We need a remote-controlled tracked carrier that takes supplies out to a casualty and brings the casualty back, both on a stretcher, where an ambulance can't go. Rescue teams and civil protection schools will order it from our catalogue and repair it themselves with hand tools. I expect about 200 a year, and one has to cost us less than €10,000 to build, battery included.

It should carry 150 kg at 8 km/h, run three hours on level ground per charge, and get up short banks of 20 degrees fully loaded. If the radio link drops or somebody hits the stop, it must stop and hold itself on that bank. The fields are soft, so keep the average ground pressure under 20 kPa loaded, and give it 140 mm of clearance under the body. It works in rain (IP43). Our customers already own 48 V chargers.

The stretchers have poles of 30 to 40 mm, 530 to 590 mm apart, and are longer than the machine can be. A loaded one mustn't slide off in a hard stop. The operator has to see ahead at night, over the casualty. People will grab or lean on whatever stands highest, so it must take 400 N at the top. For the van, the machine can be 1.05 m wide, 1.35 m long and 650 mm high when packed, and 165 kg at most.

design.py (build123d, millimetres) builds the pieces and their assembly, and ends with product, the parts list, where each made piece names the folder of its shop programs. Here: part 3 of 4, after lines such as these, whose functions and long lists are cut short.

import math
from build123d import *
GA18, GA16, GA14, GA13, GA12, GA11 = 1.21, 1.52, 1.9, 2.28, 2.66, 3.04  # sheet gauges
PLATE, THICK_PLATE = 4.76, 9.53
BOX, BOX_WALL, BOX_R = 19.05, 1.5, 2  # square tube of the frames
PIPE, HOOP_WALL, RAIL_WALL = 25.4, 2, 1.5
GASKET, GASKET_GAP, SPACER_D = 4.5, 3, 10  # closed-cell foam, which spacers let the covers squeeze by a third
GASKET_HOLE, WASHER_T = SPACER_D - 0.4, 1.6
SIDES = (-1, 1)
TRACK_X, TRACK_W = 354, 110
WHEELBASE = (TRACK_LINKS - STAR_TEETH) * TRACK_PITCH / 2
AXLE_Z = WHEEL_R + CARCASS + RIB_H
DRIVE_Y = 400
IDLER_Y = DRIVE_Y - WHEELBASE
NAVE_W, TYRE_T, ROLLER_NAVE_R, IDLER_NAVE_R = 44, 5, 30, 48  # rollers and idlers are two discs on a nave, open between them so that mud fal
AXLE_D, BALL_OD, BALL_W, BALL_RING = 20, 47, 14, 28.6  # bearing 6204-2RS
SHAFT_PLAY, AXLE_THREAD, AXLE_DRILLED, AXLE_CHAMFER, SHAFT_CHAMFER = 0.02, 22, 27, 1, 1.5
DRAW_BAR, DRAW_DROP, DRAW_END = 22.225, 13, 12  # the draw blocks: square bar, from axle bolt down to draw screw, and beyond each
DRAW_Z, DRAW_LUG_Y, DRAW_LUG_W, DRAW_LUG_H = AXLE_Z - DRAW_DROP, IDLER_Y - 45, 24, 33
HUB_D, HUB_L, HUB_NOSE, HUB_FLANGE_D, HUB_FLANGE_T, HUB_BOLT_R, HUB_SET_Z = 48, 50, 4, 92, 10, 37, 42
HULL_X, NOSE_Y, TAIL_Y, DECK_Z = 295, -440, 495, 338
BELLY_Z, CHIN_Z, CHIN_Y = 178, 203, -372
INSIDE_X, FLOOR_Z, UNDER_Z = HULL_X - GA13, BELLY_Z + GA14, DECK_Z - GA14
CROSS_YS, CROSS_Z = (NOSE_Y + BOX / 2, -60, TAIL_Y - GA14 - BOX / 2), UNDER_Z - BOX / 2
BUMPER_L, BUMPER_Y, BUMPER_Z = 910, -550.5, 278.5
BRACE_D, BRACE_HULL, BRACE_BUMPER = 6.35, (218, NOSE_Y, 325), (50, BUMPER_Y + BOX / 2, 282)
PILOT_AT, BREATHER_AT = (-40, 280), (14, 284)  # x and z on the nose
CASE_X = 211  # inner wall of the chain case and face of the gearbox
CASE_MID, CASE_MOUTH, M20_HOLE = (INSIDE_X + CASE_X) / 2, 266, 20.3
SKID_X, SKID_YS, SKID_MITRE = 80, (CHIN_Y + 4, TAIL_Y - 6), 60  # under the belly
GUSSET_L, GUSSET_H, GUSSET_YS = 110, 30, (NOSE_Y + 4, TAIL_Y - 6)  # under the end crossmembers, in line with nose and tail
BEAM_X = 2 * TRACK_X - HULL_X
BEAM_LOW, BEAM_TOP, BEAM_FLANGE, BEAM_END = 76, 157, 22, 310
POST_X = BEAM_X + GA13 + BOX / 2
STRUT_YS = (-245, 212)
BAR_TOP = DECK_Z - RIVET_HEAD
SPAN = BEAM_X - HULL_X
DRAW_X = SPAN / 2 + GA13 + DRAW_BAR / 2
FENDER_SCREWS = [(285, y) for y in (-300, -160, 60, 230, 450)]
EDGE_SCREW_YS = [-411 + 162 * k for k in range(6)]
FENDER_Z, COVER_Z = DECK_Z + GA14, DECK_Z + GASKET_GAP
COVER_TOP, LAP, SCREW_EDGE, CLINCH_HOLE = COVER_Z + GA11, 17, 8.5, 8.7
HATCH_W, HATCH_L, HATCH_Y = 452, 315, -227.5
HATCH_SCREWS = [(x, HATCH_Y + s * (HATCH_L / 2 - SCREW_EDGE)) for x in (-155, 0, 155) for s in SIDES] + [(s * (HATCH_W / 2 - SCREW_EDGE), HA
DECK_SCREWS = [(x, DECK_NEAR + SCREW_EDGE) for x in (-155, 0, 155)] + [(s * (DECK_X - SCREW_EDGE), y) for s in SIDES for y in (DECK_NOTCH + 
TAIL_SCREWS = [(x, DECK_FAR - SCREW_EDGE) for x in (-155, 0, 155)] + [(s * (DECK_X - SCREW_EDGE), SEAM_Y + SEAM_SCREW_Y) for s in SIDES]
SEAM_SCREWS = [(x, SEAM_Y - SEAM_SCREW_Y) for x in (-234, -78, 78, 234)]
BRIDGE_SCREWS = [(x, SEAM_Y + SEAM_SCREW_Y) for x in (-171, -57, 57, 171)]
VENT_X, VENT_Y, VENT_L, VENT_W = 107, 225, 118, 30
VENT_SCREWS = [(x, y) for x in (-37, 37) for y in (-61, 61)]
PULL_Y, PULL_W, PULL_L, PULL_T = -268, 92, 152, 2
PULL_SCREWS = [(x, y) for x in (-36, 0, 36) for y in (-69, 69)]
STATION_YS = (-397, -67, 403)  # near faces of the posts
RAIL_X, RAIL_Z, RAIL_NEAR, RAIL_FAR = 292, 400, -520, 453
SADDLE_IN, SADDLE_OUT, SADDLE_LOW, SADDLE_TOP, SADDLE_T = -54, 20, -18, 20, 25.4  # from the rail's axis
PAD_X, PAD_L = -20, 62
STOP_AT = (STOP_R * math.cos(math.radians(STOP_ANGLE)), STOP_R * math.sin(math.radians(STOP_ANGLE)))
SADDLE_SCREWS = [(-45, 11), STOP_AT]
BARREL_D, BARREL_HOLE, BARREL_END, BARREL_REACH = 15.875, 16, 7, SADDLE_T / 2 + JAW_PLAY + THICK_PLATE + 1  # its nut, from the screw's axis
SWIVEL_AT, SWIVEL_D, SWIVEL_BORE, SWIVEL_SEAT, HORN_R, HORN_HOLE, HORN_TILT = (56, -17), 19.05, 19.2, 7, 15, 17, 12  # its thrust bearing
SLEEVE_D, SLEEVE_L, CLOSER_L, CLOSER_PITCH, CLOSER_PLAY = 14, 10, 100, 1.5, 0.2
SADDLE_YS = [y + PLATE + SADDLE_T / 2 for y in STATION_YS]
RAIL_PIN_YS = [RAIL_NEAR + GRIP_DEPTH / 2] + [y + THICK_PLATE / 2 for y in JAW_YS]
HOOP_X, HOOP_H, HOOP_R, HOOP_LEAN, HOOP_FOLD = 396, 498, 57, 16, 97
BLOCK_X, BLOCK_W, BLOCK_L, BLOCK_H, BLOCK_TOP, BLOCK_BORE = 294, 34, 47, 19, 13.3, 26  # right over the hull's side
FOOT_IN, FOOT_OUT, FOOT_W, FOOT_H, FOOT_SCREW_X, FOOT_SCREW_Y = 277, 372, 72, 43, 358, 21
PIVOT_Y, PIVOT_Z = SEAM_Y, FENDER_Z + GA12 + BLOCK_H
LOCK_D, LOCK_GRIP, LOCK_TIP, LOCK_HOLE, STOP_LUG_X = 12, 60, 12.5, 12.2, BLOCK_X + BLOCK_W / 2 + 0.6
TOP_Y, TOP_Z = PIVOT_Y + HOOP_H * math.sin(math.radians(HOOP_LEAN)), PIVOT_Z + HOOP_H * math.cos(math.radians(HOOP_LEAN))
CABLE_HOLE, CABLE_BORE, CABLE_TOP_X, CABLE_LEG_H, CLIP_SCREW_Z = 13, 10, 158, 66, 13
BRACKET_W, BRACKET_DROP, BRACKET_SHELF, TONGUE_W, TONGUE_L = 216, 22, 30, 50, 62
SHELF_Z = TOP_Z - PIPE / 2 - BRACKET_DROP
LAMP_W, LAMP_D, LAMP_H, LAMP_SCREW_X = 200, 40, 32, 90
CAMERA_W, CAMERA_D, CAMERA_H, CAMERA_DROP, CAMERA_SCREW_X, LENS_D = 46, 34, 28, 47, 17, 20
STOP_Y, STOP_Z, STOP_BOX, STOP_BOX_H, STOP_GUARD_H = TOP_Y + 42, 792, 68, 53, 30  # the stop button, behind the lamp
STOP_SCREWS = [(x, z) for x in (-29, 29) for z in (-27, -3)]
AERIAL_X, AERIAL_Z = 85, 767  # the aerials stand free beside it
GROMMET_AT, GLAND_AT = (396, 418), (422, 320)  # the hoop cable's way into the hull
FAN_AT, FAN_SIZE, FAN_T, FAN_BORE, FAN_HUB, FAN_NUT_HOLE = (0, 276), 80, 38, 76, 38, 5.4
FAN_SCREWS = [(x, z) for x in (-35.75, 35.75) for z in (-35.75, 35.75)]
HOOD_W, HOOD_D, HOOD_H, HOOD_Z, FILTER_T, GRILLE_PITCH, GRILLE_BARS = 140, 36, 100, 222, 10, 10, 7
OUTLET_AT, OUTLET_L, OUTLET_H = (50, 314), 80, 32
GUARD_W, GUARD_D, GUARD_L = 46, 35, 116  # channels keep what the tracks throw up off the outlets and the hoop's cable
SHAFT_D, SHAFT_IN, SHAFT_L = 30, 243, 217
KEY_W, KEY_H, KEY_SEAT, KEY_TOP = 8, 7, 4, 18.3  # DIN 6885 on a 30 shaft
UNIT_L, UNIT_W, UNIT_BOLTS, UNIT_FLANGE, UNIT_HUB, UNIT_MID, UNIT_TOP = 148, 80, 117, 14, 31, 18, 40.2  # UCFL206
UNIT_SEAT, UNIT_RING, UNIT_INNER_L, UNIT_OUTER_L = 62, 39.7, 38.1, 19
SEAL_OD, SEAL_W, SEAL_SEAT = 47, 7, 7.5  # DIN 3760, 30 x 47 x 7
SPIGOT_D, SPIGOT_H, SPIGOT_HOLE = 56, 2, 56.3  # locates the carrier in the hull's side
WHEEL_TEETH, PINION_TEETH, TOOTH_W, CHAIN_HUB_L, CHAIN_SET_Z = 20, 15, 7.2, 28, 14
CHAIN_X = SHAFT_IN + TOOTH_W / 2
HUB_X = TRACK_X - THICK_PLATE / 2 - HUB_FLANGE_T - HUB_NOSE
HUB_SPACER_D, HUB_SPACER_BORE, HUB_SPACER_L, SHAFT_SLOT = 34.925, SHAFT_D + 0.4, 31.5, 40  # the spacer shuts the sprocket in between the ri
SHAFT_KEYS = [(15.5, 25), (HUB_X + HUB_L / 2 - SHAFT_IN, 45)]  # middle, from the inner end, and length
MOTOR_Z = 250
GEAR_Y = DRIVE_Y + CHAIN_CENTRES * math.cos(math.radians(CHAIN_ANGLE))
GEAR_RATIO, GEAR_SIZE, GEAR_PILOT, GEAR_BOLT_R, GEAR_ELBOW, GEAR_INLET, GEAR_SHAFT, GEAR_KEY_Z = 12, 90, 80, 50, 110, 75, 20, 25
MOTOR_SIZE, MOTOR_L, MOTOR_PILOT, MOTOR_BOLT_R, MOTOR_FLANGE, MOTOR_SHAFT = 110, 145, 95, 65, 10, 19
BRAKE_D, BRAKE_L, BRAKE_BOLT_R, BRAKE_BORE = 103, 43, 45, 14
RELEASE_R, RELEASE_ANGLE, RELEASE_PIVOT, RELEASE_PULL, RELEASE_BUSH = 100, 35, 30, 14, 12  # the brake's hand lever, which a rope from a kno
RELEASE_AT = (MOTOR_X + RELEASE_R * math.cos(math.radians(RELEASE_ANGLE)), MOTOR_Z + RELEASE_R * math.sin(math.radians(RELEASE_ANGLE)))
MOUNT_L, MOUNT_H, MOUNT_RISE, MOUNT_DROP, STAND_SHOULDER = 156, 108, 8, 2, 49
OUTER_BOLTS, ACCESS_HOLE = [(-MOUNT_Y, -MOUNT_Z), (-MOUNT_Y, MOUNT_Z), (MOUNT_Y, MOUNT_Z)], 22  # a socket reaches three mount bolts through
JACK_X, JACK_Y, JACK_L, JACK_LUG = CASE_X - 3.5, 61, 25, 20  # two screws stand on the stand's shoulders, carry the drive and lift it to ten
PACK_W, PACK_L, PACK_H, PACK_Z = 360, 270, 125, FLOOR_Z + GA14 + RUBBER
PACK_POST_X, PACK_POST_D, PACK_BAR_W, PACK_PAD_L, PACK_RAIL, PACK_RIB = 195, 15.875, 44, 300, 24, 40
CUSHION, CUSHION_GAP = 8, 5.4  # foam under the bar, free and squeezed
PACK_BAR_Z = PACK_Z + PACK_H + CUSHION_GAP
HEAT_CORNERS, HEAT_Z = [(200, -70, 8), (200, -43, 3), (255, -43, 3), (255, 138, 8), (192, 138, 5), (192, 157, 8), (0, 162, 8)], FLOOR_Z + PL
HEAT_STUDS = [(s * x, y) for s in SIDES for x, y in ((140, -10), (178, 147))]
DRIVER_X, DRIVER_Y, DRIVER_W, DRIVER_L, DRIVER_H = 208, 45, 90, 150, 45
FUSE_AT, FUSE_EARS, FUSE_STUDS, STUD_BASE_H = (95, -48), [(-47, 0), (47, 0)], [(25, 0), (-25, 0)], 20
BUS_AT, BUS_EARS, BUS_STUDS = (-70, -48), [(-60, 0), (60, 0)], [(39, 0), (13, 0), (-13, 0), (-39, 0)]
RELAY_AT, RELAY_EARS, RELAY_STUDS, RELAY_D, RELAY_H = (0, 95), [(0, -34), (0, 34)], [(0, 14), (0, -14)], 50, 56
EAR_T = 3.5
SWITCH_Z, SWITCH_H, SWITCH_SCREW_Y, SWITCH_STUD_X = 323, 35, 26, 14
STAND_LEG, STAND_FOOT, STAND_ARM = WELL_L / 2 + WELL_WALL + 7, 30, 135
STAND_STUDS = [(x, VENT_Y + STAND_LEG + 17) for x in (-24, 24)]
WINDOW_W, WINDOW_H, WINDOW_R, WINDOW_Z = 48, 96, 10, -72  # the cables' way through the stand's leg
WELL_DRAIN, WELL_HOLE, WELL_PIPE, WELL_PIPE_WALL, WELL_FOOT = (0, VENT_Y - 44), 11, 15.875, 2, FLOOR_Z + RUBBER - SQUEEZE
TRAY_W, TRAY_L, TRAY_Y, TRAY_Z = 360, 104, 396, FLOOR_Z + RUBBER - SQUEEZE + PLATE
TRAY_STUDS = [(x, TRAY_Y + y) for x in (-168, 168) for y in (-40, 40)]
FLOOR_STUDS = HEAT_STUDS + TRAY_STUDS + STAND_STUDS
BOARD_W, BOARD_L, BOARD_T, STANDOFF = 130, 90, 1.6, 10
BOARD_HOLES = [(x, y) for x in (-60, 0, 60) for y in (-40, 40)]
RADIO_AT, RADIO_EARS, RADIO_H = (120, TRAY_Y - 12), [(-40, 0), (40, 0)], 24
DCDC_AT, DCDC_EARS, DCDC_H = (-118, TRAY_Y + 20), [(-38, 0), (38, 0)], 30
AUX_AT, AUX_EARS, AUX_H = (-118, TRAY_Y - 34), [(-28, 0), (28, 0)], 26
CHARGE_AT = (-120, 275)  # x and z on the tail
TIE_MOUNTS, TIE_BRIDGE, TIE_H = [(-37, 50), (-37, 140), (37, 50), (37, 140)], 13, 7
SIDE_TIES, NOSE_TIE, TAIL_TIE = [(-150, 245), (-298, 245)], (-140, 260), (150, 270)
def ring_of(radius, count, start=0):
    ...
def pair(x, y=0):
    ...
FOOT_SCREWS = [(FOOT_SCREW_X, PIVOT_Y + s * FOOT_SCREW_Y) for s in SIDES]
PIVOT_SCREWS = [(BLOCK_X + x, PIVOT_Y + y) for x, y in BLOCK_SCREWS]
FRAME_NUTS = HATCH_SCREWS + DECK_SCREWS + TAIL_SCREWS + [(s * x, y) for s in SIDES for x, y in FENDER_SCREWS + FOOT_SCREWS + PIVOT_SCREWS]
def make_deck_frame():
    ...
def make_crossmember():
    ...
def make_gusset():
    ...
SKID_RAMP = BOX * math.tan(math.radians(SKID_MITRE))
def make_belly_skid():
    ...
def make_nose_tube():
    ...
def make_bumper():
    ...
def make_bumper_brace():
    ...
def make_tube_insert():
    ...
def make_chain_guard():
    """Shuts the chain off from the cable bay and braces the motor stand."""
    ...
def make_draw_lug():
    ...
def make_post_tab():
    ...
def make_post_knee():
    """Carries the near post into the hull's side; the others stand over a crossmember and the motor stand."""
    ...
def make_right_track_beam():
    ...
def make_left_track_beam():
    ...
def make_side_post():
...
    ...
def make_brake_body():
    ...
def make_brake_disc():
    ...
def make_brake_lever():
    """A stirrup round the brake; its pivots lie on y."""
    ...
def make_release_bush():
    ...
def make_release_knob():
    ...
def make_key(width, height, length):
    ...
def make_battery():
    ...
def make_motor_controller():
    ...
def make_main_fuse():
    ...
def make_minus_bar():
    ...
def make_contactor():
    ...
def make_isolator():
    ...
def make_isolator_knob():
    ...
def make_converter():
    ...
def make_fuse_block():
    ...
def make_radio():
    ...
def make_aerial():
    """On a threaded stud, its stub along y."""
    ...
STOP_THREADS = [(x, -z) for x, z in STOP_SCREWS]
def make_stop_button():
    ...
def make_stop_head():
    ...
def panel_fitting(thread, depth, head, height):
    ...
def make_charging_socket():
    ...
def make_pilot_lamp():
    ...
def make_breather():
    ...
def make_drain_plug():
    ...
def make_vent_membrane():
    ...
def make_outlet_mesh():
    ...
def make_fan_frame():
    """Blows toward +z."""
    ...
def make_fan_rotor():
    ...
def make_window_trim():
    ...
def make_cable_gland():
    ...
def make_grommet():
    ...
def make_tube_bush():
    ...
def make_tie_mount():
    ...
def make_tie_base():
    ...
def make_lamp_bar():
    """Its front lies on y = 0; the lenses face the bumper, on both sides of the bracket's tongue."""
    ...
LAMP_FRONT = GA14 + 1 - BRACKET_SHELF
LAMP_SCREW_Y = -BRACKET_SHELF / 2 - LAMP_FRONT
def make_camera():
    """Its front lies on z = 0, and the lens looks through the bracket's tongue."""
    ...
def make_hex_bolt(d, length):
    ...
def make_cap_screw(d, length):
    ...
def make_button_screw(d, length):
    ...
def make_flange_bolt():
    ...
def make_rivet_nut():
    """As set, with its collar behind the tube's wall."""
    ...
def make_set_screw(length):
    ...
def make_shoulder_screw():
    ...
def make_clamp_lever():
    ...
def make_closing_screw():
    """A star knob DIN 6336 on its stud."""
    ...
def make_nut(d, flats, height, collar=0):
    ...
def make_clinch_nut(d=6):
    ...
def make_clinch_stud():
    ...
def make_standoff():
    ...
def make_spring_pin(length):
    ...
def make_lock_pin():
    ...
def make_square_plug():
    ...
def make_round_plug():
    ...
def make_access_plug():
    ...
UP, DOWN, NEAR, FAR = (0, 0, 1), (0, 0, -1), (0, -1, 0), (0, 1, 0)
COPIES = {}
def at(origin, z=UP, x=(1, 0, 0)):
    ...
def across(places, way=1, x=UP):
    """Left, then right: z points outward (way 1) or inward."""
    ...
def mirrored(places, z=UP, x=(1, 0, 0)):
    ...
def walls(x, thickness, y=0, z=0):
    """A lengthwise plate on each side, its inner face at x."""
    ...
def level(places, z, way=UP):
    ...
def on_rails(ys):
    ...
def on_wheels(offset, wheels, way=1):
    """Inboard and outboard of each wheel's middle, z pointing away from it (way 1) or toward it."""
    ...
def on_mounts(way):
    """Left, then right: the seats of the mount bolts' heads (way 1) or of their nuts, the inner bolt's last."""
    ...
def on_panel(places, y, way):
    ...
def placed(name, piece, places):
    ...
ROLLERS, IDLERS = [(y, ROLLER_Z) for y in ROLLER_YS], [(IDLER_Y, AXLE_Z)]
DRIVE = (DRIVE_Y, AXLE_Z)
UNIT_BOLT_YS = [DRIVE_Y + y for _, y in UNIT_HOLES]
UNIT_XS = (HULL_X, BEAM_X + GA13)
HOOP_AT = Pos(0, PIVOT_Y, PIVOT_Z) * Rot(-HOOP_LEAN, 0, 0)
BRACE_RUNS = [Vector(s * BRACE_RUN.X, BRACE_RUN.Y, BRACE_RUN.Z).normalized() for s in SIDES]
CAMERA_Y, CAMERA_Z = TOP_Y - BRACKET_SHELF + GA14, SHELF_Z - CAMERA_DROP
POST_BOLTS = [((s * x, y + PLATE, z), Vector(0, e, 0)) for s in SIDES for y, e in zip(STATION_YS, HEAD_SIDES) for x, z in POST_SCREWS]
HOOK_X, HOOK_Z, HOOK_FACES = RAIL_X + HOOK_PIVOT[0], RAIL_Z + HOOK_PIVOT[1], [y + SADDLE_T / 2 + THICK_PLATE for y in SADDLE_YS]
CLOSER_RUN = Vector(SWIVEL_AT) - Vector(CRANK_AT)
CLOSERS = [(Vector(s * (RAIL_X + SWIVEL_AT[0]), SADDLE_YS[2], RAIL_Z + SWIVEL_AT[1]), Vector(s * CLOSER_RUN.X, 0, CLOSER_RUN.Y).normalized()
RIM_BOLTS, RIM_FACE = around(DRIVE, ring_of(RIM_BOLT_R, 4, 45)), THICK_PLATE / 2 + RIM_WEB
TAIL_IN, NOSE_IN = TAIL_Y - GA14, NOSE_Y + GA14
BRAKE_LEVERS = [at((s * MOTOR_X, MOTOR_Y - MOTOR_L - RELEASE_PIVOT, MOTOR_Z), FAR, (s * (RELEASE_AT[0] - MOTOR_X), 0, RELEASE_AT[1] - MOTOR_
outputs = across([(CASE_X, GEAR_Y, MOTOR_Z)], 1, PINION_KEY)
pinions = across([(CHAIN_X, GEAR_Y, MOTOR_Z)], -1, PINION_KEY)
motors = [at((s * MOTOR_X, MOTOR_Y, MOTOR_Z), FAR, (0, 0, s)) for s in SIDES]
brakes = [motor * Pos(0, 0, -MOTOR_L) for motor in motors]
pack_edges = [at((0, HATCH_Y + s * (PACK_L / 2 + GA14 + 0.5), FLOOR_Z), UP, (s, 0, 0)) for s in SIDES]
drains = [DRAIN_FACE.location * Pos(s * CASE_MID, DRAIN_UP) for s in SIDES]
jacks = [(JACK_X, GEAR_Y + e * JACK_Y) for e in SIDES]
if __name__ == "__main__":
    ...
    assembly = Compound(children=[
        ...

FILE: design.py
        *placed("Chain guard", make_chain_guard(), mirrored([(CASE_MID, GEAR_Y - MOUNT_L / 2 - 4, FLOOR_Z)])),  # Chain guard
        *placed("Crossmember", make_crossmember(), [at((BOX / 2 - POST_X, y, CROSS_Z), (1, 0, 0), UP) for y in CROSS_YS]),  # Crossmember
        *placed("Gusset", make_gusset(), [at((s * HULL_X, y, CROSS_Z - BOX / 2), (0, -s, 0), (s, 0, 0)) for s in SIDES for y in GUSSET_YS]),  # Gusset
        *placed("Belly skid", make_belly_skid(), mirrored([(SKID_X, SKID_YS[0] + SKID_RAMP / 2, BELLY_Z - BOX / 2)], FAR, DOWN)),  # Belly skid
        *placed("Tube insert", make_tube_insert(), across([(POST_X - BOX / 2, y, CROSS_Z) for y in CROSS_YS])),  # Tube insert
        *placed("Deck frame", make_deck_frame(), [Pos(0, 0, UNDER_Z)]),  # Deck frame
        *placed("Frame nut", make_clinch_nut(), level(FRAME_NUTS, UNDER_Z, DOWN)),  # Frame nut
        *placed("Nose tube", make_nose_tube(), [at((-INSIDE_X, NOSE_Y - BOX / 2, CHIN_Z + 3 + BOX / 2), (1, 0, 0), DOWN)]),  # Nose tube
        *placed("Bumper", make_bumper(), [at((-BUMPER_L / 2, BUMPER_Y, BUMPER_Z), (1, 0, 0), UP)]),  # Bumper
        *placed("Bumper brace", make_bumper_brace(), [at((s * BRACE_BUMPER[0], *BRACE_BUMPER[1:]), run, run * run.Y - Vector(FAR)) for s, run in zip(SIDES, BRACE_RUNS)]),  # Bumper brace
        *placed("Bumper plug", make_square_plug(), across([(BUMPER_L / 2, BUMPER_Y, BUMPER_Z)])),  # Bumper plug
        *placed("Draw lug", make_draw_lug(), [at((s * (TRACK_X + e * (SPAN / 2 + GA13)), DRAW_LUG_Y, DRAW_Z), (0, 0, s * e), (s * e, 0, 0)) for s in SIDES for e in SIDES]),  # Draw lug
        *placed("Post tab", make_post_tab(), on_rails([y + 1.5 * PLATE for y in STATION_YS])),  # Post tab
        *placed("Post knee", make_post_knee(), [at((s * INSIDE_X, STATION_YS[0] + 1.5 * PLATE, UNDER_Z), (0, -s, 0), (s, 0, 0)) for s in SIDES]),  # Post knee
        *placed("Battery rail", make_battery_rail(), pack_edges),  # Battery rail
        *placed("Battery post", make_battery_post(), mirrored([(PACK_POST_X, HATCH_Y, PACK_BAR_Z)])),  # Battery post
        *placed("Floor stud", make_clinch_stud(), level(FLOOR_STUDS, BELLY_Z)),  # Floor stud
        *placed("Intake hood", make_intake_hood(), [Pos(0, TAIL_Y, HOOD_Z)]),  # Intake hood
        *placed("Fan nut", make_clinch_nut(4), on_panel(around(FAN_AT, FAN_SCREWS), TAIL_Y, FAR)),  # Fan nut
        *placed("Guard channel", make_guard_channel(), across([(HULL_X, *OUTLET_AT)], -1, FAR) + [Pos(HULL_X + GUARD_L / 2, GLAND_AT[0], DECK_Z - 1)]),  # Guard channel

        *placed("Left track beam", make_left_track_beam(), [Pos(-BEAM_X, 0, 0)]),  # Left track beam
        *placed("Right track beam", make_right_track_beam(), [Pos(BEAM_X, 0, 0)]),  # Right track beam
        *placed("Side post", make_side_post(), [at((s * POST_X, y, BEAM_TOP), UP, (s, 0, 0)) for s in SIDES for y in CROSS_YS]),  # Side post
        *placed("Side strut", make_side_strut(), [at((s * POST_X, y, BEAM_TOP), UP, (s, 0, 0)) for s in SIDES for y in STRUT_YS]),  # Side strut
        *placed("Near top bar", make_near_top_bar(), mirrored([(POST_X, CROSS_YS[0] + BOX / 2, BAR_TOP - BOX / 2)], FAR)),  # Near top bar
        *placed("Far top bar", make_far_top_bar(), mirrored([(POST_X, CROSS_YS[1] + BOX / 2, BAR_TOP - BOX / 2)], FAR)),  # Far top bar
        *placed("Weld nut", make_nut(14, 22, 11), across([(BEAM_X, y, AXLE_Z) for y in UNIT_BOLT_YS], -1)),  # Weld nut
        *placed("Rivet nut", make_rivet_nut(), mirrored([(POST_X, y, BAR_TOP) for y in EDGE_SCREW_YS])),  # Rivet nut
        *placed("Frame screw", make_cap_screw(8, 20), across([(POST_X - BOX / 2 + BOX_WALL, y, CROSS_Z) for y in CROSS_YS])),  # Frame screw

        *placed("Track", make_track(), mirrored([(TRACK_X, DRIVE_Y - WHEELBASE / 2, AXLE_Z)])),  # Track
        *placed("Roller", make_roller(), across([(TRACK_X, *p) for p in ROLLERS])),  # Roller
        *placed("Idler", make_idler(), across([(TRACK_X, *p) for p in IDLERS])),  # Idler
        *placed("Bearing outer ring", make_bearing_outer_ring(), on_wheels(NAVE_W / 2 - BALL_W, ROLLERS + IDLERS)),  # Bearing outer ring
        *placed("Bearing inner ring", make_bearing_inner_ring(), on_wheels(NAVE_W / 2 - BALL_W, ROLLERS + IDLERS)),  # Bearing inner ring
        *placed("Circlip", make_circlip(), on_wheels(NAVE_W / 2 - BALL_W, ROLLERS + IDLERS, -1)),  # Circlip
        *placed("Bearing spacer", make_bearing_spacer(), across([(TRACK_X, *p) for p in ROLLERS + IDLERS])),  # Bearing spacer
        *placed("Roller spacer", make_roller_spacer(), on_wheels((SPAN + NAVE_W) / 4, ROLLERS + IDLERS)),  # Roller spacer
        *placed("Roller axle", make_roller_axle(), across([(TRACK_X, *p) for p in ROLLERS])),  # Roller axle
        *placed("Axle bolt", make_hex_bolt(10, 20), on_wheels(SPAN / 2 + GA13, ROLLERS)),  # Axle bolt
        *placed("Idler axle", make_idler_axle(), across([(TRACK_X, *p) for p in IDLERS])),  # Idler axle

        *placed("Draw block", make_draw_block(), [at((s * (TRACK_X + e * DRAW_X), IDLER_Y, DRAW_Z - DRAW_END), UP, (-s * e, 0, 0)) for s in SIDES for e in SIDES]),  # Draw block
        *placed("Idler bolt", make_hex_bolt(10, 35), on_wheels(DRAW_X + DRAW_BAR / 2, IDLERS)),  # Idler bolt
        *placed("Draw screw", make_hex_bolt(10, 90), mirrored([(TRACK_X + e * DRAW_X, DRAW_LUG_Y - PLATE, DRAW_Z) for e in SIDES], NEAR, UP)),  # Draw screw
        *placed("Draw nut", make_nut(10, 16, 8.4), mirrored([(TRACK_X + e * DRAW_X, DRAW_LUG_Y, DRAW_Z) for e in SIDES], FAR, UP)),  # Draw nut

        *placed("Seal carrier", make_seal_carrier(), across([(INSIDE_X, *DRIVE)])),  # Seal carrier
        *placed("Shaft seal", make_shaft_seal(), across([(INSIDE_X + SPIGOT_H - SEAL_SEAT + SEAL_W, *DRIVE)], -1)),  # Shaft seal
        *placed("Flange bearing", make_flange_bearing_housing(), across([(x, *DRIVE) for x in UNIT_XS])),  # Flange bearing
        *placed("Flange bearing ring", make_flange_bearing_ring(), across([(x, *DRIVE) for x in UNIT_XS], 1, FAR)),  # Flange bearing ring
        *placed("Ring screw", make_set_screw(5), mirrored([(x + UNIT_TOP - 5, DRIVE_Y + (SHAFT_D - SHAFT_PLAY) / 2 + 5, AXLE_Z) for x in UNIT_XS], FAR)),  # Ring screw
        *placed("Bearing washer", plain_ring(15, 28, 2.5), across([(x + UNIT_FLANGE, y, AXLE_Z) for x in UNIT_XS for y in UNIT_BOLT_YS])),  # Bearing washer
        *placed("Bearing bolt", make_hex_bolt(14, 35), across([(x + UNIT_FLANGE + 2.5, y, AXLE_Z) for x in UNIT_XS for y in UNIT_BOLT_YS])),  # Bearing bolt
        *placed("Drive shaft", make_drive_shaft(), across([(SHAFT_IN, *DRIVE)])),  # Drive shaft
        *placed("Wheel key", make_key(KEY_W, KEY_H, SHAFT_KEYS[0][1]), across([(SHAFT_IN + SHAFT_KEYS[0][0], DRIVE_Y, AXLE_Z + SHAFT_D / 2 - KEY_SEAT)])),  # Wheel key
        *placed("Hub key", make_key(KEY_W, KEY_H, SHAFT_KEYS[1][1]), across([(SHAFT_IN + SHAFT_KEYS[1][0], DRIVE_Y, AXLE_Z + SHAFT_D / 2 - KEY_SEAT)])),  # Hub key
        *placed("Sprocket hub", make_sprocket_hub(), across([(HUB_X, *DRIVE)])),  # Sprocket hub
        *placed("Hub screw", make_set_screw(6), mirrored([(HUB_X + HUB_SET_Z, DRIVE_Y, AXLE_Z + HUB_D / 2)])),  # Hub screw
        *placed("Hub spacer", make_hub_spacer(), across([(HUB_X + HUB_L + HUB_SPACER_L / 2, *DRIVE)])),  # Hub spacer
        *placed("Sprocket star", make_sprocket_star(), across([(TRACK_X, *DRIVE)])),  # Sprocket star
        *placed("Star bolt", make_hex_bolt(10, 20), across([(TRACK_X + THICK_PLATE / 2, *p) for p in around(DRIVE, ring_of(HUB_BOLT_R, 4, 45))])),  # Star bolt
        *placed("Sprocket rim", make_sprocket_rim(), on_wheels(THICK_PLATE / 2, [DRIVE])),  # Sprocket rim
        *placed("Rim washer", plain_ring(6.4, 18, WASHER_T), on_wheels(RIM_FACE, RIM_BOLTS)),  # Rim washer
        *placed("Rim screw", make_cap_screw(6, 60), across([(TRACK_X - RIM_FACE - WASHER_T, *p) for p in RIM_BOLTS], -1)),  # Rim screw
        *placed("Rim nut", make_nut(6, 10, 5.2, 1.8), across([(TRACK_X + RIM_FACE + WASHER_T, *p) for p in RIM_BOLTS])),  # Rim nut
        *placed("Chain wheel", make_chain_wheel(), across([(CHAIN_X, *DRIVE)])),  # Chain wheel
        *placed("Wheel screw", make_set_screw(10), mirrored([(CHAIN_X + CHAIN_SET_Z, DRIVE_Y, AXLE_Z + 28)])),  # Wheel screw
        *placed("Chain", make_chain(), mirrored([(CHAIN_X, *DRIVE)])),  # Chain
        *placed("Pinion", make_pinion(), pinions),  # Pinion
        *placed("Pinion screw", make_set_screw(10), [p * Pos(22.5, 0, CHAIN_SET_Z) * Rot(0, 90, 0) for p in pinions]),  # Pinion screw
        *placed("Pinion key", make_key(6, 6, 25), [p * Pos(GEAR_SHAFT / 2 - 3.5, 0, GEAR_KEY_Z) for p in outputs]),  # Pinion key
        *placed("Gearbox case", make_gearbox_case(), [at((s * CASE_X, GEAR_Y, MOTOR_Z), (s, 0, 0), (0, 0, -s)) for s in SIDES]),  # Gearbox case
        *placed("Gearbox output", make_gearbox_output(), outputs),  # Gearbox output
        *placed("Gearbox input", make_gearbox_input(), motors),  # Gearbox input
        *placed("Motor stator", make_motor_stator(), motors),  # Motor stator
        *placed("Motor rotor", make_motor_rotor(), motors),  # Motor rotor
        *placed("Motor screw", make_cap_screw(8, 20), [m * p for m in motors for p in level(ring_of(MOTOR_BOLT_R, 4, 45), -MOTOR_FLANGE, DOWN)]),  # Motor screw
        *placed("Brake body", make_brake_body(), brakes),  # Brake body
        *placed("Brake disc", make_brake_disc(), brakes),  # Brake disc
        *placed("Brake lever", make_brake_lever(), BRAKE_LEVERS),  # Brake lever
        *placed("Brake screw", make_cap_screw(5, 50), [b * p for b in brakes for p in level(ring_of(BRAKE_BOLT_R, 3, 90), -BRAKE_L, DOWN)]),  # Brake screw
        *placed("Motor plate", make_motor_plate(), walls(CASE_X, PLATE, GEAR_Y, MOTOR_Z)),  # Motor plate
        *placed("Gearbox bolt", make_hex_bolt(8, 20), across([(CASE_X + PLATE, *p) for p in around((GEAR_Y, MOTOR_Z), ring_of(GEAR_BOLT_R, 4, 45))])),  # Gearbox bolt
        *placed("Mount bolt", make_flange_bolt(), on_mounts(1)),  # Mount bolt
        *placed("Jack lug", make_jack_lug(), mirrored([(x, y, MOTOR_Z + MOUNT_H / 2) for x, y in jacks])),  # Jack lug
        *placed("Jack screw", make_hex_bolt(6, JACK_L), mirrored([(x, y, MOTOR_Z + STAND_SHOULDER + JACK_L) for x, y in jacks])),  # Jack screw
        *placed("Access plug", make_access_plug(), across([(HULL_X, *p) for p in around((GEAR_Y, MOTOR_Z), OUTER_BOLTS)])),  # Access plug

        *placed("Battery pad", make_battery_pad(), [edge * Pos(0, -PACK_RAIL / 2 - 2, GA14) for edge in pack_edges]),  # Battery pad
        *placed("Battery cushion", make_battery_cushion(), [Pos(0, HATCH_Y, PACK_BAR_Z - CUSHION)]),  # Battery cushion
        *placed("Battery", make_battery(), [Pos(0, HATCH_Y, PACK_Z)]),  # Battery
        *placed("Battery bar", make_battery_bar(), [Pos(0, HATCH_Y, PACK_BAR_Z)]),  # Battery bar
        *placed("Bar bolt", make_hex_bolt(8, 16), mirrored([(PACK_POST_X, HATCH_Y, PACK_BAR_Z + GA14)])),  # Bar bolt
        *placed("Heat plate", make_heat_plate(), [Pos(0, 0, FLOOR_Z)]),  # Heat plate
        *placed("Motor controller", make_motor_controller(), mirrored([(DRIVER_X, DRIVER_Y, HEAT_Z)])),  # Motor controller
        *placed("Main fuse", make_main_fuse(), level([FUSE_AT], HEAT_Z)),  # Main fuse
        *placed("Minus bar", make_minus_bar(), level([BUS_AT], HEAT_Z)),  # Minus bar
        *placed("Contactor", make_contactor(), level([RELAY_AT], HEAT_Z)),  # Contactor
        *placed("Tie mount", make_tie_mount(), level(TIE_MOUNTS, HEAT_Z) + [at((0, TOP_Y + GA14 / 2, SHELF_Z + CLIP_SCREW_Z), FAR, UP)]),  # Tie mount
        *placed("Tie base", make_tie_base(), [at((-INSIDE_X, y, z), (1, 0, 0), UP) for y, z in SIDE_TIES] + [at((x, y, z), way, UP) for (x, z), y, way in ((NOSE_TIE, NOSE_IN, FAR), (TAIL_TIE, TAIL_IN, NEAR))]),  # Tie base
        *placed("Plate screw", make_cap_screw(4, 8), level(HEAT_SCREWS, HEAT_Z + EAR_T)),  # Plate screw
        *placed("Plate nut", make_nut(6, 10, 5.2, 1.8), level(HEAT_STUDS, HEAT_Z)),  # Plate nut
        *placed("Tray damper", make_tray_damper(), level(TRAY_STUDS, FLOOR_Z)),  # Tray damper
        *placed("Control tray", make_control_tray(), [Pos(0, 0, TRAY_Z - PLATE)]),  # Control tray
        *placed("Standoff", make_standoff(), level(around((0, TRAY_Y), BOARD_HOLES), TRAY_Z)),  # Standoff
        *placed("Control board", make_control_board(), [Pos(0, TRAY_Y, TRAY_Z + STANDOFF)]),  # Control board
        *placed("Board screw", make_cap_screw(3, 6), level(around((0, TRAY_Y), BOARD_HOLES), TRAY_Z + STANDOFF + BOARD_T)),  # Board screw
        *placed("Radio", make_radio(), level([RADIO_AT], TRAY_Z)),  # Radio
        *placed("Converter", make_converter(), level([DCDC_AT], TRAY_Z)),  # Converter
        *placed("Fuse block", make_fuse_block(), level([AUX_AT], TRAY_Z)),  # Fuse block
        *placed("Tray screw", make_cap_screw(4, 8), level(TRAY_SCREWS, TRAY_Z + EAR_T)),  # Tray screw
        *placed("Tray nut", make_nut(6, 10, 5.2, 1.8), level(TRAY_STUDS, TRAY_Z)),  # Tray nut
        *placed("Switch stand", make_switch_stand(), [Pos(0, VENT_Y, SWITCH_Z)]),  # Switch stand
        *placed("Drain pipe", make_drain_pipe(), level([WELL_DRAIN], WELL_FOOT)),  # Drain pipe
        *placed("Pipe seal", make_pipe_seal(), level([WELL_DRAIN], FLOOR_Z)),  # Pipe seal
        *placed("Stand nut", make_nut(6, 10, 5.2, 1.8), level(STAND_STUDS, FLOOR_Z + GA12)),  # Stand nut
        *placed("Isolator", make_isolator(), [Pos(0, VENT_Y, SWITCH_Z - GA12)]),  # Isolator
        *placed("Isolator knob", make_isolator_knob(), [Pos(0, VENT_Y, SWITCH_Z - GA12)]),  # Isolator knob
        *placed("Isolator screw", make_button_screw(5, 10), level([(0, VENT_Y + s * SWITCH_SCREW_Y) for s in SIDES], SWITCH_Z)),  # Isolator screw
        *placed("Well collar", make_well_collar(), [Pos(0, VENT_Y, SWITCH_Z)]),  # Well collar
        *placed("Window trim", make_window_trim(), [at((0, VENT_Y + STAND_LEG, SWITCH_Z + WINDOW_Z), NEAR)]),  # Window trim
        *placed("Fan frame", make_fan_frame(), on_panel([FAN_AT], TAIL_IN, NEAR)),  # Fan frame
        *placed("Fan rotor", make_fan_rotor(), on_panel([FAN_AT], TAIL_IN, NEAR)),  # Fan rotor
        *placed("Fan screw", make_cap_screw(4, 45), on_panel(around(FAN_AT, FAN_SCREWS), TAIL_IN - FAN_T, NEAR)),  # Fan screw
        *placed("Intake filter", make_intake_filter(), [Pos(0, TAIL_Y, HOOD_Z + 2)]),  # Intake filter
        *placed("Outlet mesh", make_outlet_mesh(), across([(INSIDE_X, *OUTLET_AT)], -1, FAR)),  # Outlet mesh
        *placed("Release bush", make_release_bush(), on_panel(pair(*RELEASE_AT), TAIL_Y, FAR)),  # Release bush
        *placed("Release knob", make_release_knob(), on_panel(pair(*RELEASE_AT), TAIL_Y, FAR)),  # Release knob
        *placed("Release nut", make_nut(12, 15, 4), on_panel(pair(*RELEASE_AT), TAIL_IN, NEAR)),  # Release nut
        *placed("Charging socket", make_charging_socket(), on_panel([CHARGE_AT], TAIL_Y, FAR)),  # Charging socket
        *placed("Socket nut", make_nut(20, 24, 4), on_panel([CHARGE_AT], TAIL_IN, NEAR)),  # Socket nut
        *placed("Pilot lamp", make_pilot_lamp(), on_panel([PILOT_AT], NOSE_Y, NEAR)),  # Pilot lamp
        *placed("Breather", make_breather(), on_panel([BREATHER_AT], NOSE_Y, NEAR)),  # Breather
        *placed("Nose nut", make_nut(12, 15, 4), on_panel([PILOT_AT, BREATHER_AT], NOSE_IN, FAR)),  # Nose nut
        *placed("Cable gland", make_cable_gland(), across([(HULL_X, *GLAND_AT)])[1:]),  # Cable gland
        *placed("Blind plug", panel_fitting(20, 9, 25, 4), across([(HULL_X, *GLAND_AT)])[:1]),  # Blind plug
        *placed("Drain plug", make_drain_plug(), [drain * Rot(180, 0, 0) for drain in drains]),  # Drain plug
        *placed("Drain nut", make_nut(16, 20, 5), [drain * Pos(0, 0, GA11) for drain in drains]),  # Drain nut
        *placed("Gland nut", make_nut(20, 24, 6), across([(INSIDE_X, *GLAND_AT)], -1, FAR)),  # Gland nut

        *placed("Left fender", make_left_fender(), [Pos(0, 0, DECK_Z)]),  # Left fender
        *placed("Right fender", make_right_fender(), [Pos(0, 0, DECK_Z)]),  # Right fender
        *placed("Fender screw", make_button_screw(6, 10), mirrored([(x, y, FENDER_Z) for x, y in FENDER_SCREWS])),  # Fender screw
        *placed("Edge screw", make_button_screw(5, 12), mirrored([(POST_X, y, FENDER_Z) for y in EDGE_SCREW_YS])),  # Edge screw
        *placed("Grommet", make_grommet(), level([GROMMET_AT], FENDER_Z)),  # Grommet
        *placed("Deck gasket", make_deck_gasket(), [Pos(0, 0, DECK_Z)]),  # Deck gasket
        *placed("Deck", make_deck(), [Pos(0, 0, COVER_Z)]),  # Deck
        *placed("Deck screw", make_button_screw(6, 14), level(DECK_SCREWS + SEAM_SCREWS, COVER_TOP)),  # Deck screw
        *placed("Tail deck", make_tail_deck(), [Pos(0, 0, COVER_Z)]),  # Tail deck
        *placed("Tail screw", make_button_screw(6, 14), level(TAIL_SCREWS, COVER_TOP)),  # Tail screw
        *placed("Deck bridge", make_deck_bridge(), [Pos(0, 0, DECK_Z - GA11)]),  # Deck bridge
        *placed("Bridge nut", make_clinch_nut(), level(SEAM_SCREWS + BRIDGE_SCREWS, DECK_Z - GA11, DOWN)),  # Bridge nut
        *placed("Bridge gasket", make_bridge_gasket(), [Pos(0, 0, DECK_Z)]),  # Bridge gasket
        *placed("Bridge spacer", plain_ring(6.4, SPACER_D, GASKET_GAP), level(SEAM_SCREWS + BRIDGE_SCREWS, DECK_Z)),  # Bridge spacer
        *placed("Bridge screw", make_button_screw(6, 14), level(BRIDGE_SCREWS, COVER_TOP)),  # Bridge screw
        *placed("Cover spacer", plain_ring(6.4, SPACER_D, GASKET_GAP), level(HATCH_SCREWS + DECK_SCREWS + TAIL_SCREWS, DECK_Z)),  # Cover spacer
        *placed("Vent membrane", make_vent_membrane(), mirrored([(VENT_X, VENT_Y, COVER_Z)])),  # Vent membrane
        *placed("Vent baffle", make_vent_baffle(), mirrored([(VENT_X, VENT_Y, COVER_Z)])),  # Vent baffle
        *placed("Vent filter", make_vent_filter(), mirrored([(VENT_X, VENT_Y, COVER_Z)])),  # Vent filter
        *placed("Vent screw", make_button_screw(6, 14), mirrored([(*p, COVER_TOP) for p in around((VENT_X, VENT_Y), VENT_SCREWS)])),  # Vent screw
        *placed("Vent nut", make_nut(6, 10, 5.2, 1.8), mirrored([(*p, COVER_Z - GA16) for p in around((VENT_X, VENT_Y), VENT_SCREWS)], DOWN)),  # Vent nut
        *placed("Hatch gasket", make_hatch_gasket(), [Pos(0, 0, DECK_Z)]),  # Hatch gasket
        *placed("Hatch", make_hatch(), [Pos(0, 0, COVER_Z)]),  # Hatch
        *placed("Hatch screw", make_button_screw(6, 14), level(HATCH_SCREWS, COVER_TOP)),  # Hatch screw
        *placed("Hatch pull", make_hatch_pull(), [Pos(0, PULL_Y, COVER_TOP)]),  # Hatch pull
        *placed("Pull screw", make_button_screw(4, 12), level(around((0, PULL_Y), PULL_SCREWS), COVER_TOP + PULL_T)),  # Pull screw
        *placed("Pull nut", make_nut(4, 7, 3.2, 1.8), level(around((0, PULL_Y), PULL_SCREWS), COVER_Z, DOWN)),  # Pull nut

        *placed("Hoop foot", make_hoop_foot(), [at((s * FOOT_IN, PIVOT_Y, FENDER_Z), UP, (s, 0, 0)) for s in SIDES]),  # Hoop foot
        *placed("Foot screw", make_button_screw(6, 12), mirrored([(x, y, FENDER_Z + GA12) for x, y in FOOT_SCREWS])),  # Foot screw
        *placed("Pivot block", make_pivot_block(), mirrored([(BLOCK_X, PIVOT_Y, PIVOT_Z)])),  # Pivot block
        *placed("Block strap", make_block_strap(), mirrored([(BLOCK_X, PIVOT_Y, PIVOT_Z + BLOCK_TOP)])),  # Block strap
        *placed("Block screw", make_button_screw(6, 50), mirrored([(x, y, PIVOT_Z + BLOCK_TOP + PLATE) for x, y in PIVOT_SCREWS])),  # Block screw
        *placed("Hoop base", make_hoop_base(), [at((-HOOP_BASE_L / 2, PIVOT_Y, PIVOT_Z), (1, 0, 0), DOWN)]),  # Hoop base
        *placed("Hoop journal", make_hoop_journal(), across([(BLOCK_X, PIVOT_Y, PIVOT_Z)])),  # Hoop journal
        *placed("Hoop", make_hoop(), [HOOP_AT]),  # Hoop
        *placed("Tube bush", make_tube_bush(), [HOOP_AT * at((HOOP_X + PIPE / 2, 0, CABLE_LEG_H), (1, 0, 0), UP), HOOP_AT * at((CABLE_TOP_X, 0, HOOP_H - PIPE / 2), DOWN)]),  # Tube bush
        *placed("Hoop stop", make_hoop_stop(), walls(STOP_LUG_X, PLATE, PIVOT_Y, PIVOT_Z)),  # Hoop stop
        *placed("Lock pin", make_lock_pin(), mirrored([(BLOCK_X, PIVOT_Y - FOOT_W / 2, PIVOT_Z)], NEAR)),  # Lock pin
        *placed("Device bracket", make_device_bracket(), [Pos(0, TOP_Y, SHELF_Z)]),  # Device bracket
        *placed("Lamp bar", make_lamp_bar(), [Pos(0, TOP_Y + LAMP_FRONT, SHELF_Z)]),  # Lamp bar
        *placed("Lamp screw", make_button_screw(5, 10), mirrored([(LAMP_SCREW_X, TOP_Y - BRACKET_SHELF / 2, SHELF_Z + GA14)])),  # Lamp screw
        *placed("Clip screw", make_button_screw(4, 10), [at((0, TOP_Y - GA14 / 2, SHELF_Z + CLIP_SCREW_Z), NEAR)]),  # Clip screw
        *placed("Clip nut", make_nut(4, 7, 3.2), [at((0, TOP_Y + GA14 / 2 + EAR_T, SHELF_Z + CLIP_SCREW_Z), FAR)]),  # Clip nut
        *placed("Camera", make_camera(), [at((0, CAMERA_Y, CAMERA_Z), FAR)]),  # Camera
        *placed("Camera screw", make_button_screw(4, 8), mirrored([(CAMERA_SCREW_X, CAMERA_Y - GA14, CAMERA_Z)], NEAR)),  # Camera screw
        *placed("Stop bracket", make_stop_bracket(), [Pos(0, STOP_Y, STOP_Z)]),  # Stop bracket
        *placed("Stop button", make_stop_button(), on_panel([(0, STOP_Z)], STOP_Y, FAR)),  # Stop button
        *placed("Stop head", make_stop_head(), on_panel([(0, STOP_Z)], STOP_Y + STOP_BOX_H, FAR)),  # Stop head
        *placed("Stop screw", make_button_screw(4, 8), on_panel(around((0, STOP_Z), STOP_SCREWS), STOP_Y - GA13, NEAR)),  # Stop screw
        *placed("Aerial", make_aerial(), mirrored([(AERIAL_X, STOP_Y, AERIAL_Z)], FAR, (-1, 0, 0))),  # Aerial
        *placed("Aerial nut", make_nut(6.35, 9, 2.5), mirrored([(AERIAL_X, STOP_Y - GA13, AERIAL_Z)], NEAR)),  # Aerial nut

        *placed("Clamp post", make_clamp_post(), on_rails([y + PLATE / 2 for y in STATION_YS])),  # Clamp post
        *placed("Post screw", make_button_screw(8, 20), [at(Vector(p) + way * PLATE, way) for p, way in POST_BOLTS]),  # Post screw
        *placed("Post nut", make_nut(8, 13, 6.8, 2.4), [at(Vector(p) - way * PLATE, -way) for p, way in POST_BOLTS]),  # Post nut
        *placed("Saddle", make_saddle(), on_rails(SADDLE_YS[:2])),  # Saddle
        *placed("Screw saddle", make_screw_saddle(), on_rails(SADDLE_YS[2:])),  # Screw saddle
        *placed("Saddle screw", make_button_screw(6, 16), mirrored([(RAIL_X + x, y, RAIL_Z + z) for y in STATION_YS for x, z in SADDLE_SCREWS], NEAR)),  # Saddle screw
        *placed("Saddle pad", make_saddle_pad(), mirrored([(RAIL_X + PAD_X, y, RAIL_Z + SADDLE_TOP) for y in SADDLE_YS])),  # Saddle pad
        *placed("Clamp hook", make_clamp_hook(), on_rails([y + PLATE + SADDLE_T + THICK_PLATE / 2 for y in STATION_YS])),  # Clamp hook
        *placed("Hook screw", make_button_screw(6, 50), mirrored([(HOOK_X, y, HOOK_Z) for y in STATION_YS], NEAR)),  # Hook screw
        *placed("Lever washer", plain_ring(6.4, 12, WASHER_T), mirrored([(HOOK_X, y, HOOK_Z) for y in HOOK_FACES], FAR)),  # Lever washer
        *placed("Clamp lever", make_clamp_lever(), mirrored([(HOOK_X, y + WASHER_T, HOOK_Z) for y in HOOK_FACES], FAR, DOWN)),  # Clamp lever
        *placed("Rail", make_rail(), mirrored([(RAIL_X, RAIL_NEAR, RAIL_Z)], FAR)),  # Rail
        *placed("Rail grip", make_rail_grip(), mirrored([(RAIL_X, RAIL_NEAR, RAIL_Z)], FAR)),  # Rail grip
        *placed("Rail plug", make_round_plug(), mirrored([(RAIL_X, RAIL_FAR, RAIL_Z)], FAR)),  # Rail plug
        *placed("Clamp jaw", make_clamp_jaw(), on_rails(RAIL_PIN_YS[1:3])),  # Clamp jaw
        *placed("Crank jaw", make_crank_jaw(), on_rails(RAIL_PIN_YS[3:])),  # Crank jaw
        *placed("Grip pin", make_spring_pin(30), across([(RAIL_X, RAIL_PIN_YS[0], RAIL_Z)])),  # Grip pin
        *placed("Jaw pin", make_spring_pin(35), across([(RAIL_X, y, RAIL_Z) for y in RAIL_PIN_YS[1:]])),  # Jaw pin
        *placed("Jaw screw", make_shoulder_screw(), mirrored([(RAIL_X + STOP_AT[0], y + PLATE + SADDLE_T, RAIL_Z + STOP_AT[1]) for y in STATION_YS[:2]], FAR)),  # Jaw screw
        *placed("Swivel", make_swivel(), [at(p - Vector(FAR) * SADDLE_T / 2, FAR, way) for p, way in CLOSERS]),  # Swivel
        *placed("Barrel nut", make_barrel_nut(), [at(p - way * CLOSER_RUN.length - Vector(FAR) * BARREL_END, FAR, way) for p, way in CLOSERS]),  # Barrel nut
        *placed("Closing screw", make_closing_screw(), [at(p + way * (SWIVEL_SEAT + SLEEVE_L), way, FAR) for p, way in CLOSERS]),  # Closing screw
        *placed("Thrust sleeve", plain_ring(10.2, SLEEVE_D, SLEEVE_L), [at(p + way * e * start, way * e, FAR) for p, way in CLOSERS for e, start in zip(SIDES, (SWIVEL_D / 2 + CLOSER_PLAY, SWIVEL_SEAT))]),  # Thrust sleeve
        *placed("Collar nut", make_nut(10, 16, 8.4, 3), [at(p - way * (SWIVEL_D / 2 + CLOSER_PLAY + SLEEVE_L), -way, FAR) for p, way in CLOSERS]),  # Collar nut
    ])

    # ------------------------------------------------------------ pieces

    STEEL, STRONG, BLACK = "mild steel S235", "structural steel S355", "#2b2c31 paint"
    made = {
        (STEEL, BLACK): "Chain guard, Tube insert, Post knee, Bumper brace, Battery post, Battery bar, Switch stand, Hoop foot, Drain pipe, Intake hood, Guard channel",
        (STRONG, BLACK): "Hull floor, Hull side, Chain case, Case wall, Battery rail, Belly skid, Deck frame, Motor stand, Crossmember, Gusset, Nose tube, Bumper, Draw lug, Post tab, "
                         "Left track beam, Right track beam, Side post, Side strut, Near top bar, Far top bar, Motor plate, Jack lug, "
                         "Block strap, Hoop base, Hoop journal, Hoop, Hoop stop, Device bracket, Stop bracket, Clamp post, Clamp hook, Clamp jaw, Crank jaw",
        (STRONG, "black zinc"): "Rail",
        (STEEL, "black zinc"): "Swivel, Barrel nut, Draw block",
        (STEEL, "zinc steel"): "Bearing spacer, Roller spacer, Hub spacer",
        ("steel C45", "zinc steel"): "Roller axle, Idler axle, Drive shaft, Sprocket hub",
        ("wear steel 450 HB", BLACK): "Sprocket star",
        ("aluminium 5052-H32", BLACK): "Deck, Tail deck, Deck bridge, Hatch, Vent baffle, Left fender, Right fender",
        ("aluminium 6061-T6", BLACK): "Hatch pull, Saddle, Screw saddle, Rail grip, Pivot block, Roller, Idler",
        ("aluminium 6061-T6", "aluminium"): "Seal carrier, Heat plate, Control tray",
        ("PA6", "black plastic"): "Sprocket rim",
        ("rubber EPDM", "black rubber"): "Saddle pad, Battery pad, Tray damper, Pipe seal",
        ("foam", "black foam"): "Deck gasket, Bridge gasket, Hatch gasket, Well collar, Battery cushion, Vent filter, Intake filter",  # closed-cell EPDM; the filters are open-cell polyurethane
        ("FR4", "green"): "Control board",
    }
    pieces = {name: {"folder": name.lower().replace(" ", "_"), "material": material, "finish": finish} for (material, finish), names in made.items() for name in names.split(", ")}

    standard = {  # every screw without a lock nut, set screws too, goes in with medium thread locker, which also seals its thread; this is not among the joins
        "Frame screw": "ISO4762 M8x20", "Axle bolt": "ISO4017 M10x20", "Idler bolt": "ISO4017 M10x35", "Draw screw": "ISO4017 M10x90", "Draw nut": "ISO4032 M10",
        "Jack screw": "ISO4017 M6x25", "Ring screw": "ISO4026 M6x5", "Bearing bolt": "ISO4017 M14x35", "Hub screw": "ISO4026 M6x6",
        "Star bolt": "ISO4017 M10x20", "Rim screw": "ISO4762 M6x60", "Rim nut": "ISO7040 M6", "Wheel screw": "ISO4026 M6x10", "Pinion screw": "ISO4026 M6x10",
        "Motor screw": "ISO4762 M8x20", "Brake screw": "ISO4762 M5x50", "Gearbox bolt": "ISO4017 M8x20", "Bearing washer": "ISO7089 M14", "Bar bolt": "ISO4017 M8x16",
        "Plate screw": "ISO4762 M4x8", "Plate nut": "ISO7040 M6", "Board screw": "ISO4762 M3x6", "Tray screw": "ISO4762 M4x8", "Tray nut": "ISO7040 M6",
        "Isolator screw": "ISO7380 M5x10", "Fender screw": "ISO7380 M6x10", "Edge screw": "ISO7380 M5x12", "Deck screw": "ISO7380 M6x14", "Vent screw": "ISO7380 M6x14",
        "Vent nut": "ISO7040 M6", "Hatch screw": "ISO7380 M6x14", "Pull screw": "ISO7380 M4x12", "Foot screw": "ISO7380 M6x12", "Block screw": "ISO7380 M6x50",
        "Lamp screw": "ISO7380 M5x10", "Camera screw": "ISO7380 M4x8", "Stop screw": "ISO7380 M4x8", "Post screw": "ISO7380 M8x20", "Hook screw": "ISO7380 M6x50", "Saddle screw": "ISO7380 M6x16", "Collar nut": "ISO7040 M10",
        "Fan nut": "CLINCH M4", "Fan screw": "ISO4762 M4x45", "Floor stud": "STUD M6x18", "Frame nut": "CLINCH M6", "Stand nut": "ISO7040 M6", "Clip screw": "ISO7380 M4x10", "Clip nut": "ISO4032 M4",
        "Tail screw": "ISO7380 M6x14", "Bridge screw": "ISO7380 M6x14", "Bridge nut": "CLINCH M6", "Pull nut": "ISO10511 M4", "Post nut": "ISO7040 M8", "Lever washer": "ISO7089 M6",
    }
    pieces |= {name: {"bought": size} for name, size in standard.items()}

    def buy(name, what, material, finish, grams, threads=(), **more):
        pieces[name] = {"bought": what, "material": material, "finish": finish, "grams": grams, **({"threads": list(threads)} if threads else {}), **more}

    def thread(d, pitch, start, end, places=((0, 0),), male=False, plane=Plane.XY):
        return [{"male": male, "d": d, "pitch": pitch, "from": plane.from_local_coords((x, y, start)), "to": plane.from_local_coords((x, y, end))} for x, y in places]

    MOTOR, GEARBOX = "brushless motor 48 V 1.5 kW 3000 rpm, frame 110, with Hall sensors and thermistor", "right-angle planetary gearbox 12:1, size 90, 120 N m"
    BRAKE, UNIT = "spring-applied brake 8 N m, 24 V, bore 14, 103 x 43, with hand release lever", "sealed two-bolt flange ball bearing UCFL206, 30 mm bore"
    STOP, ISOLATOR = "emergency stop station IP65, 68 x 68, with guard collar, twist release, two NC contacts in series 24 V 6 A, with its lead", "battery isolator switch 60 V 200 A, IP67"
    FAN, RELEASE = "axial fan 80 x 38, 24 V 12 W, IP68, 130 m3/h, 220 Pa", "sealed pull knob with wire rope, turn to lock, M12 x 1, stroke 14"
    buy("Track", "corded rubber track belt 110 x 60 x 40 links", "rubber", "black rubber", 7000)
    for name, grams in (("Bearing outer ring", 75), ("Bearing inner ring", 35)):
        buy(name, "deep groove ball bearing 6204-2RS C3, 20 x 47 x 14, contact seals on both sides, greased for life", "bearing steel 100Cr6", "steel", grams)
    buy("Circlip", "internal circlip DIN 472 47 x 1.75", "spring steel", "blackened steel", 7, flexible=True)
    buy("Weld nut", "hexagon weld nut DIN 929 M14", STEEL, BLACK, 20, thread(14, 2, 0, 11))
    buy("Mount nut", "hexagon weld nut DIN 929 M8", STEEL, BLACK, 5, thread(8, 1.25, 0, 6.5))
    buy("Mount bolt", "hex flange bolt M8 x 16, class 8.8, zinc plated, DIN 6921", "steel, class 8.8", "zinc steel", 16, thread(8, 1.25, -2.5, -16, male=True))
    buy("Rivet nut", "blind rivet nut M5, flat head, sheet 0.5-3, steel", "steel", "zinc steel", 2, thread(5, 0.8, -3.5, -9), set=True)
    buy("Rim washer", "large or penny washer ISO7093 M6, 18 x 1.6, zinc steel", "mild steel", "zinc steel", 2.8)
    for name in ("Cover spacer", "Bridge spacer"):
        buy(name, "aluminium round spacer M6 x 3, plain, outside 10", "aluminium", "aluminium", 0.4)
    buy("Vent membrane", "self-adhesive waterproof vent membrane on polyester fabric, 132 x 44", "fabric", "black plastic", 1)
    buy("Bumper plug", "ribbed tube plug 19 x 19", "LDPE", "black plastic", 2)
    buy("Rail plug", "ribbed tube plug, round 25", "LDPE", "black plastic", 3)
    buy("Shaft seal", "rotary shaft seal 30 x 47 x 7, type AS, nbr", "rubber NBR", "black rubber", 16)
    buy("Flange bearing", UNIT, "cast iron", "#27364a paint", 790)
    buy("Flange bearing ring", UNIT, "bearing steel 100Cr6", "blackened steel", 140, thread(6, 1, SHAFT_D / 2, UNIT_RING / 2, [(0, UNIT_TOP - 5)], plane=Plane.YZ))
    for name, size, grams in (("Wheel key", "8 x 7 x 25", 10), ("Hub key", "8 x 7 x 45", 19), ("Pinion key", "6 x 6 x 25", 7)):
        buy(name, f"parallel key DIN 6885 A {size}", "steel C45", "steel", grams)
    buy("Chain wheel", "sprocket 08B-1, 20 teeth, bore 30, keyway 8", "steel C45", "steel", 510, thread(6, 1, KEY_TOP, 28, [(0, CHAIN_SET_Z)], plane=Plane.YZ))
    buy("Pinion", "sprocket 08B-1, 15 teeth, bore 20, keyway 6", "steel C45", "steel", 341, thread(6, 1, 12.8, 22.5, [(0, CHAIN_SET_Z)], plane=Plane.YZ))
    buy("Chain", "roller chain 08B-1, simplex, 42 pitches", "steel", "grey steel", 372)
    buy("Gearbox case", GEARBOX, "aluminium", "aluminium", 2300, thread(8, 1.25, 0, -16, ring_of(GEAR_BOLT_R, 4, 45)) + thread(8, 1.25, 0, 12, ring_of(MOTOR_BOLT_R, 4, 45), plane=GEAR_INPUT))
    buy("Gearbox output", GEARBOX, "steel", "steel", 800)
    buy("Gearbox input", GEARBOX, "steel", "steel", 300)
    buy("Motor stator", MOTOR, "aluminium", "black paint", 3000, thread(5, 0.8, -MOTOR_L, 11 - MOTOR_L, ring_of(BRAKE_BOLT_R, 3, 90)))
    buy("Motor rotor", MOTOR, "steel", "steel", 1300)
    buy("Brake body", BRAKE, "steel", "zinc steel", 1100)
    buy("Brake disc", BRAKE, "steel", "grey steel", 130)
    buy("Brake lever", BRAKE, "steel", "zinc steel", 70)
    buy("Release bush", RELEASE, "brass", "zinc steel", 16, thread(12, 1, 0, -RELEASE_BUSH, male=True))
    buy("Release knob", RELEASE, "stainless steel 304", "black plastic", 22)
    buy("Fan frame", FAN, "PBT", "black plastic", 120)
    buy("Fan rotor", FAN, "PBT", "black plastic", 55)
    buy("Outlet mesh", "self-adhesive filter mesh, 0.8 mm weave, 96 x 42", "fabric", "black plastic", 2)
    buy("Window trim", "rubber edge trim for 3 mm sheet, 270 long", "rubber", "black rubber", 8)
    buy("Battery", "lithium battery pack 48 V 60 Ah with protection board, thermistor and SB175 socket", "steel", "black paint", 22000)
    buy("Motor controller", "brushless motor controller 48 V, 40 A, 80 A peak, CAN", "aluminium", "aluminium", 700)
    buy("Main fuse", "MEGA fuse 125 A 58 V in its holder", "PA6", "black plastic", 90)
    buy("Minus bar", "busbar 150 A, four M8 studs", "PA6", "black plastic", 140)
    buy("Contactor", "sealed contactor 100 V 150 A with precharge resistor, coil 24 V 5 W", "PA6", "grey plastic", 280)
    buy("Isolator", ISOLATOR, "PA6", "black plastic", 170, thread(5, 0.8, 0, -10, [(0, s * SWITCH_SCREW_Y) for s in SIDES]))
    buy("Isolator knob", ISOLATOR, "PA6", "black plastic", 12)
    buy("Converter", "DC converter 48 V to 24 V 120 W, potted", "aluminium", "aluminium", 220)
    buy("Fuse block", "blade fuse block 58 V with feed stud for 125 A, minus bus and fuses of 5 A and 15 A", "PA6", "black plastic", 40)
    buy("Radio", "radio link for control and video, 24 V 8 W", "aluminium", "dark grey paint", 130)
    buy("Standoff", "hexagon standoff M3 x 10, male-female, brass", "brass", "brass", 2, thread(3, 0.5, 0, -6, male=True) + thread(3, 0.5, STANDOFF, STANDOFF - 7))
    buy("Tie mount", "cable tie mount for an M4 screw", "PA6", "white plastic", 1)
    buy("Tie base", "self-adhesive cable tie base 25 x 25", "PA6", "white plastic", 2)
    buy("Aerial", "flexible stub aerial, panel mount, with its coax lead", "TPU", "black plastic", 22, thread(6.35, 0.706, 0, -10, male=True))
    buy("Aerial nut", "SMA panel nut 1/4-36", "brass", "brass", 1, thread(6.35, 0.706, 0, 2.5))
    buy("Stop button", STOP, "PC", "yellow plastic", 165, thread(4, 0.7, 0, 9, STOP_THREADS))
    buy("Stop head", STOP, "PA6", "red plastic", 14)
    buy("Charging socket", "charging socket 60 V 20 A, two poles, IP67, with cap", "PA6", "black plastic", 25, thread(20, 1, 0, -20, male=True))
    buy("Socket nut", "panel nut M20 x 1", "PA6", "black plastic", 2, thread(20, 1, 0, 4))
    buy("Pilot lamp", "LED pilot lamp 12 mm, 24 V 0.3 W, IP67", "PC", "#1d4690 plastic", 8, thread(12, 1, 0, -18, male=True))
    buy("Breather", "membrane vent M12 x 1", "PA6", "black plastic", 3, thread(12, 1, 0, -10, male=True))
    for name in ("Nose nut", "Release nut"):
        buy(name, "panel nut M12 x 1", "PA6", "black plastic", 1, thread(12, 1, 0, 4))
    buy("Cable gland", "cable gland M20 x 1.5 with an insert for four cables, nylon, IP68", "PA6", "black plastic", 10, thread(20, 1.5, 0, -9, male=True))
    buy("Blind plug", "blind plug M20 x 1.5, nylon", "PA6", "black plastic", 4, thread(20, 1.5, 0, -9, male=True))
    buy("Drain plug", "drain plug M16 x 1.5 with sealing ring", "steel", "blackened steel", 22, thread(16, 1.5, 0, -8, male=True))
    buy("Drain nut", "thin weld nut M16 x 1.5", STEEL, BLACK, 6, thread(16, 1.5, 0, 5))
    buy("Access plug", "blind rubber grommet for a 22 mm hole", "rubber", "black rubber", 2)
    buy("Gland nut", "locknut M20 x 1.5, nylon", "PA6", "black plastic", 2, thread(20, 1.5, 0, 6))
    buy("Grommet", "rubber grommet for a 20 mm hole, 20 x 16, 2 mm panel", "rubber", "black rubber", 2)
    buy("Tube bush", "push-in rubber grommet for a 13 mm hole in tube", "rubber", "black rubber", 1)
    buy("Lamp bar", "LED lamp bar 24 V 18 W, IP67", "aluminium", "#2a211d paint", 380, thread(5, 0.8, 0, -11, pair(LAMP_SCREW_X, LAMP_SCREW_Y)))
    buy("Camera", "video camera 9 to 36 V 1.5 W, IP67", "aluminium", "black paint", 90, thread(4, 0.7, 0, 9, pair(CAMERA_SCREW_X)))
    buy("Lock pin", "detent pin 12 x 60 with ring, stainless, 68 kN double shear", "stainless steel 304", "stainless steel", 77)
    buy("Clamp lever", "adjustable clamping lever with threaded bush M6, lever 45 mm, zinc", "zinc", "black paint", 33, thread(6, 1, 0, 12))
    buy("Closing screw", "star knob 50 with steel stud M10 x 100, DIN 6336", "steel", "black plastic", 95, thread(10, CLOSER_PITCH, 0, -CLOSER_L, male=True))
    buy("Thrust sleeve", "round spacer 10.2 x 14 x 10, steel, greased", "steel", "blackened steel", 6)
    buy("Jaw screw", "shoulder screw ISO 7379 8 x 12, M6", "stainless steel 304", "stainless steel", 11, thread(6, 1, 0, -11, male=True))
    buy("Grip pin", "slotted spring pin ISO 8752 5 x 30", "spring steel", "blackened steel", 3)
    buy("Jaw pin", "slotted spring pin ISO 8752 5 x 35", "spring steel", "blackened steel", 3)

    # ------------------------------------------------------------ joins, joints and the order of assembly

    def every(*names):
        return [copy for name in names for copy in COPIES[name]]

    def of(side, *names):
        """The copies on the left (-1) or the right (1)."""
        return [copy for name in names for k, copy in enumerate(COPIES[name]) if (k >= len(COPIES[name]) / 2) == (side > 0)]

    def put(copies, way=UP, travel=60, **more):
        return {"put": [copies] if isinstance(copies, str) else copies, "from": way, "travel": travel, **more}

    def lead(copies, *path):
        return {"put": [copies] if isinstance(copies, str) else copies, "path": path}

    def group(name, *steps):
        return {"group": name, "steps": steps}

    LIFT = (0, 0, 200)  # out of the hull
    joins, joints, couples, loops, stops, drives, ropes, bodies = [], [], [], [], [], [], [], {"hull": ["Hull floor-1"]}

    def join(how, copies, *others):
        joins.extend([copy, other, how] for copy in copies for other in others)

    def joint(name, copies, place, axis, kind="hinge", on="hull", **more):
        bodies[name] = copies
        joints.append({"name": name, "type": kind, "on": on, "moves": name, "at": place, "axis": axis, **more})

    # Welds are MIG fillets, but for the hoop's four butt welds and the projection-welded nuts; the hull's seams are welded tight all round.
    join("weld", every("Hull side", "Chain case", "Case wall", "Motor stand", "Nose tube", "Battery rail", "Battery post", "Belly skid", "Intake hood") + every("Crossmember")[::2], "Hull floor-1")
    join("weld", every("Crossmember", "Hull side", "Motor stand", "Post tab", "Post knee"), "Deck frame-1")
    join("weld", every("Hull side", "Bumper brace"), "Bumper-1")
    join("weld", every("Bumper brace"), "Crossmember-1")
    for stop, journal in zip(every("Hoop stop"), every("Hoop journal")):
        join("weld", ["Hoop-1", "Hoop base-1", stop], journal)
    join("weld", every("Device bracket", "Stop bracket"), "Hoop-1")
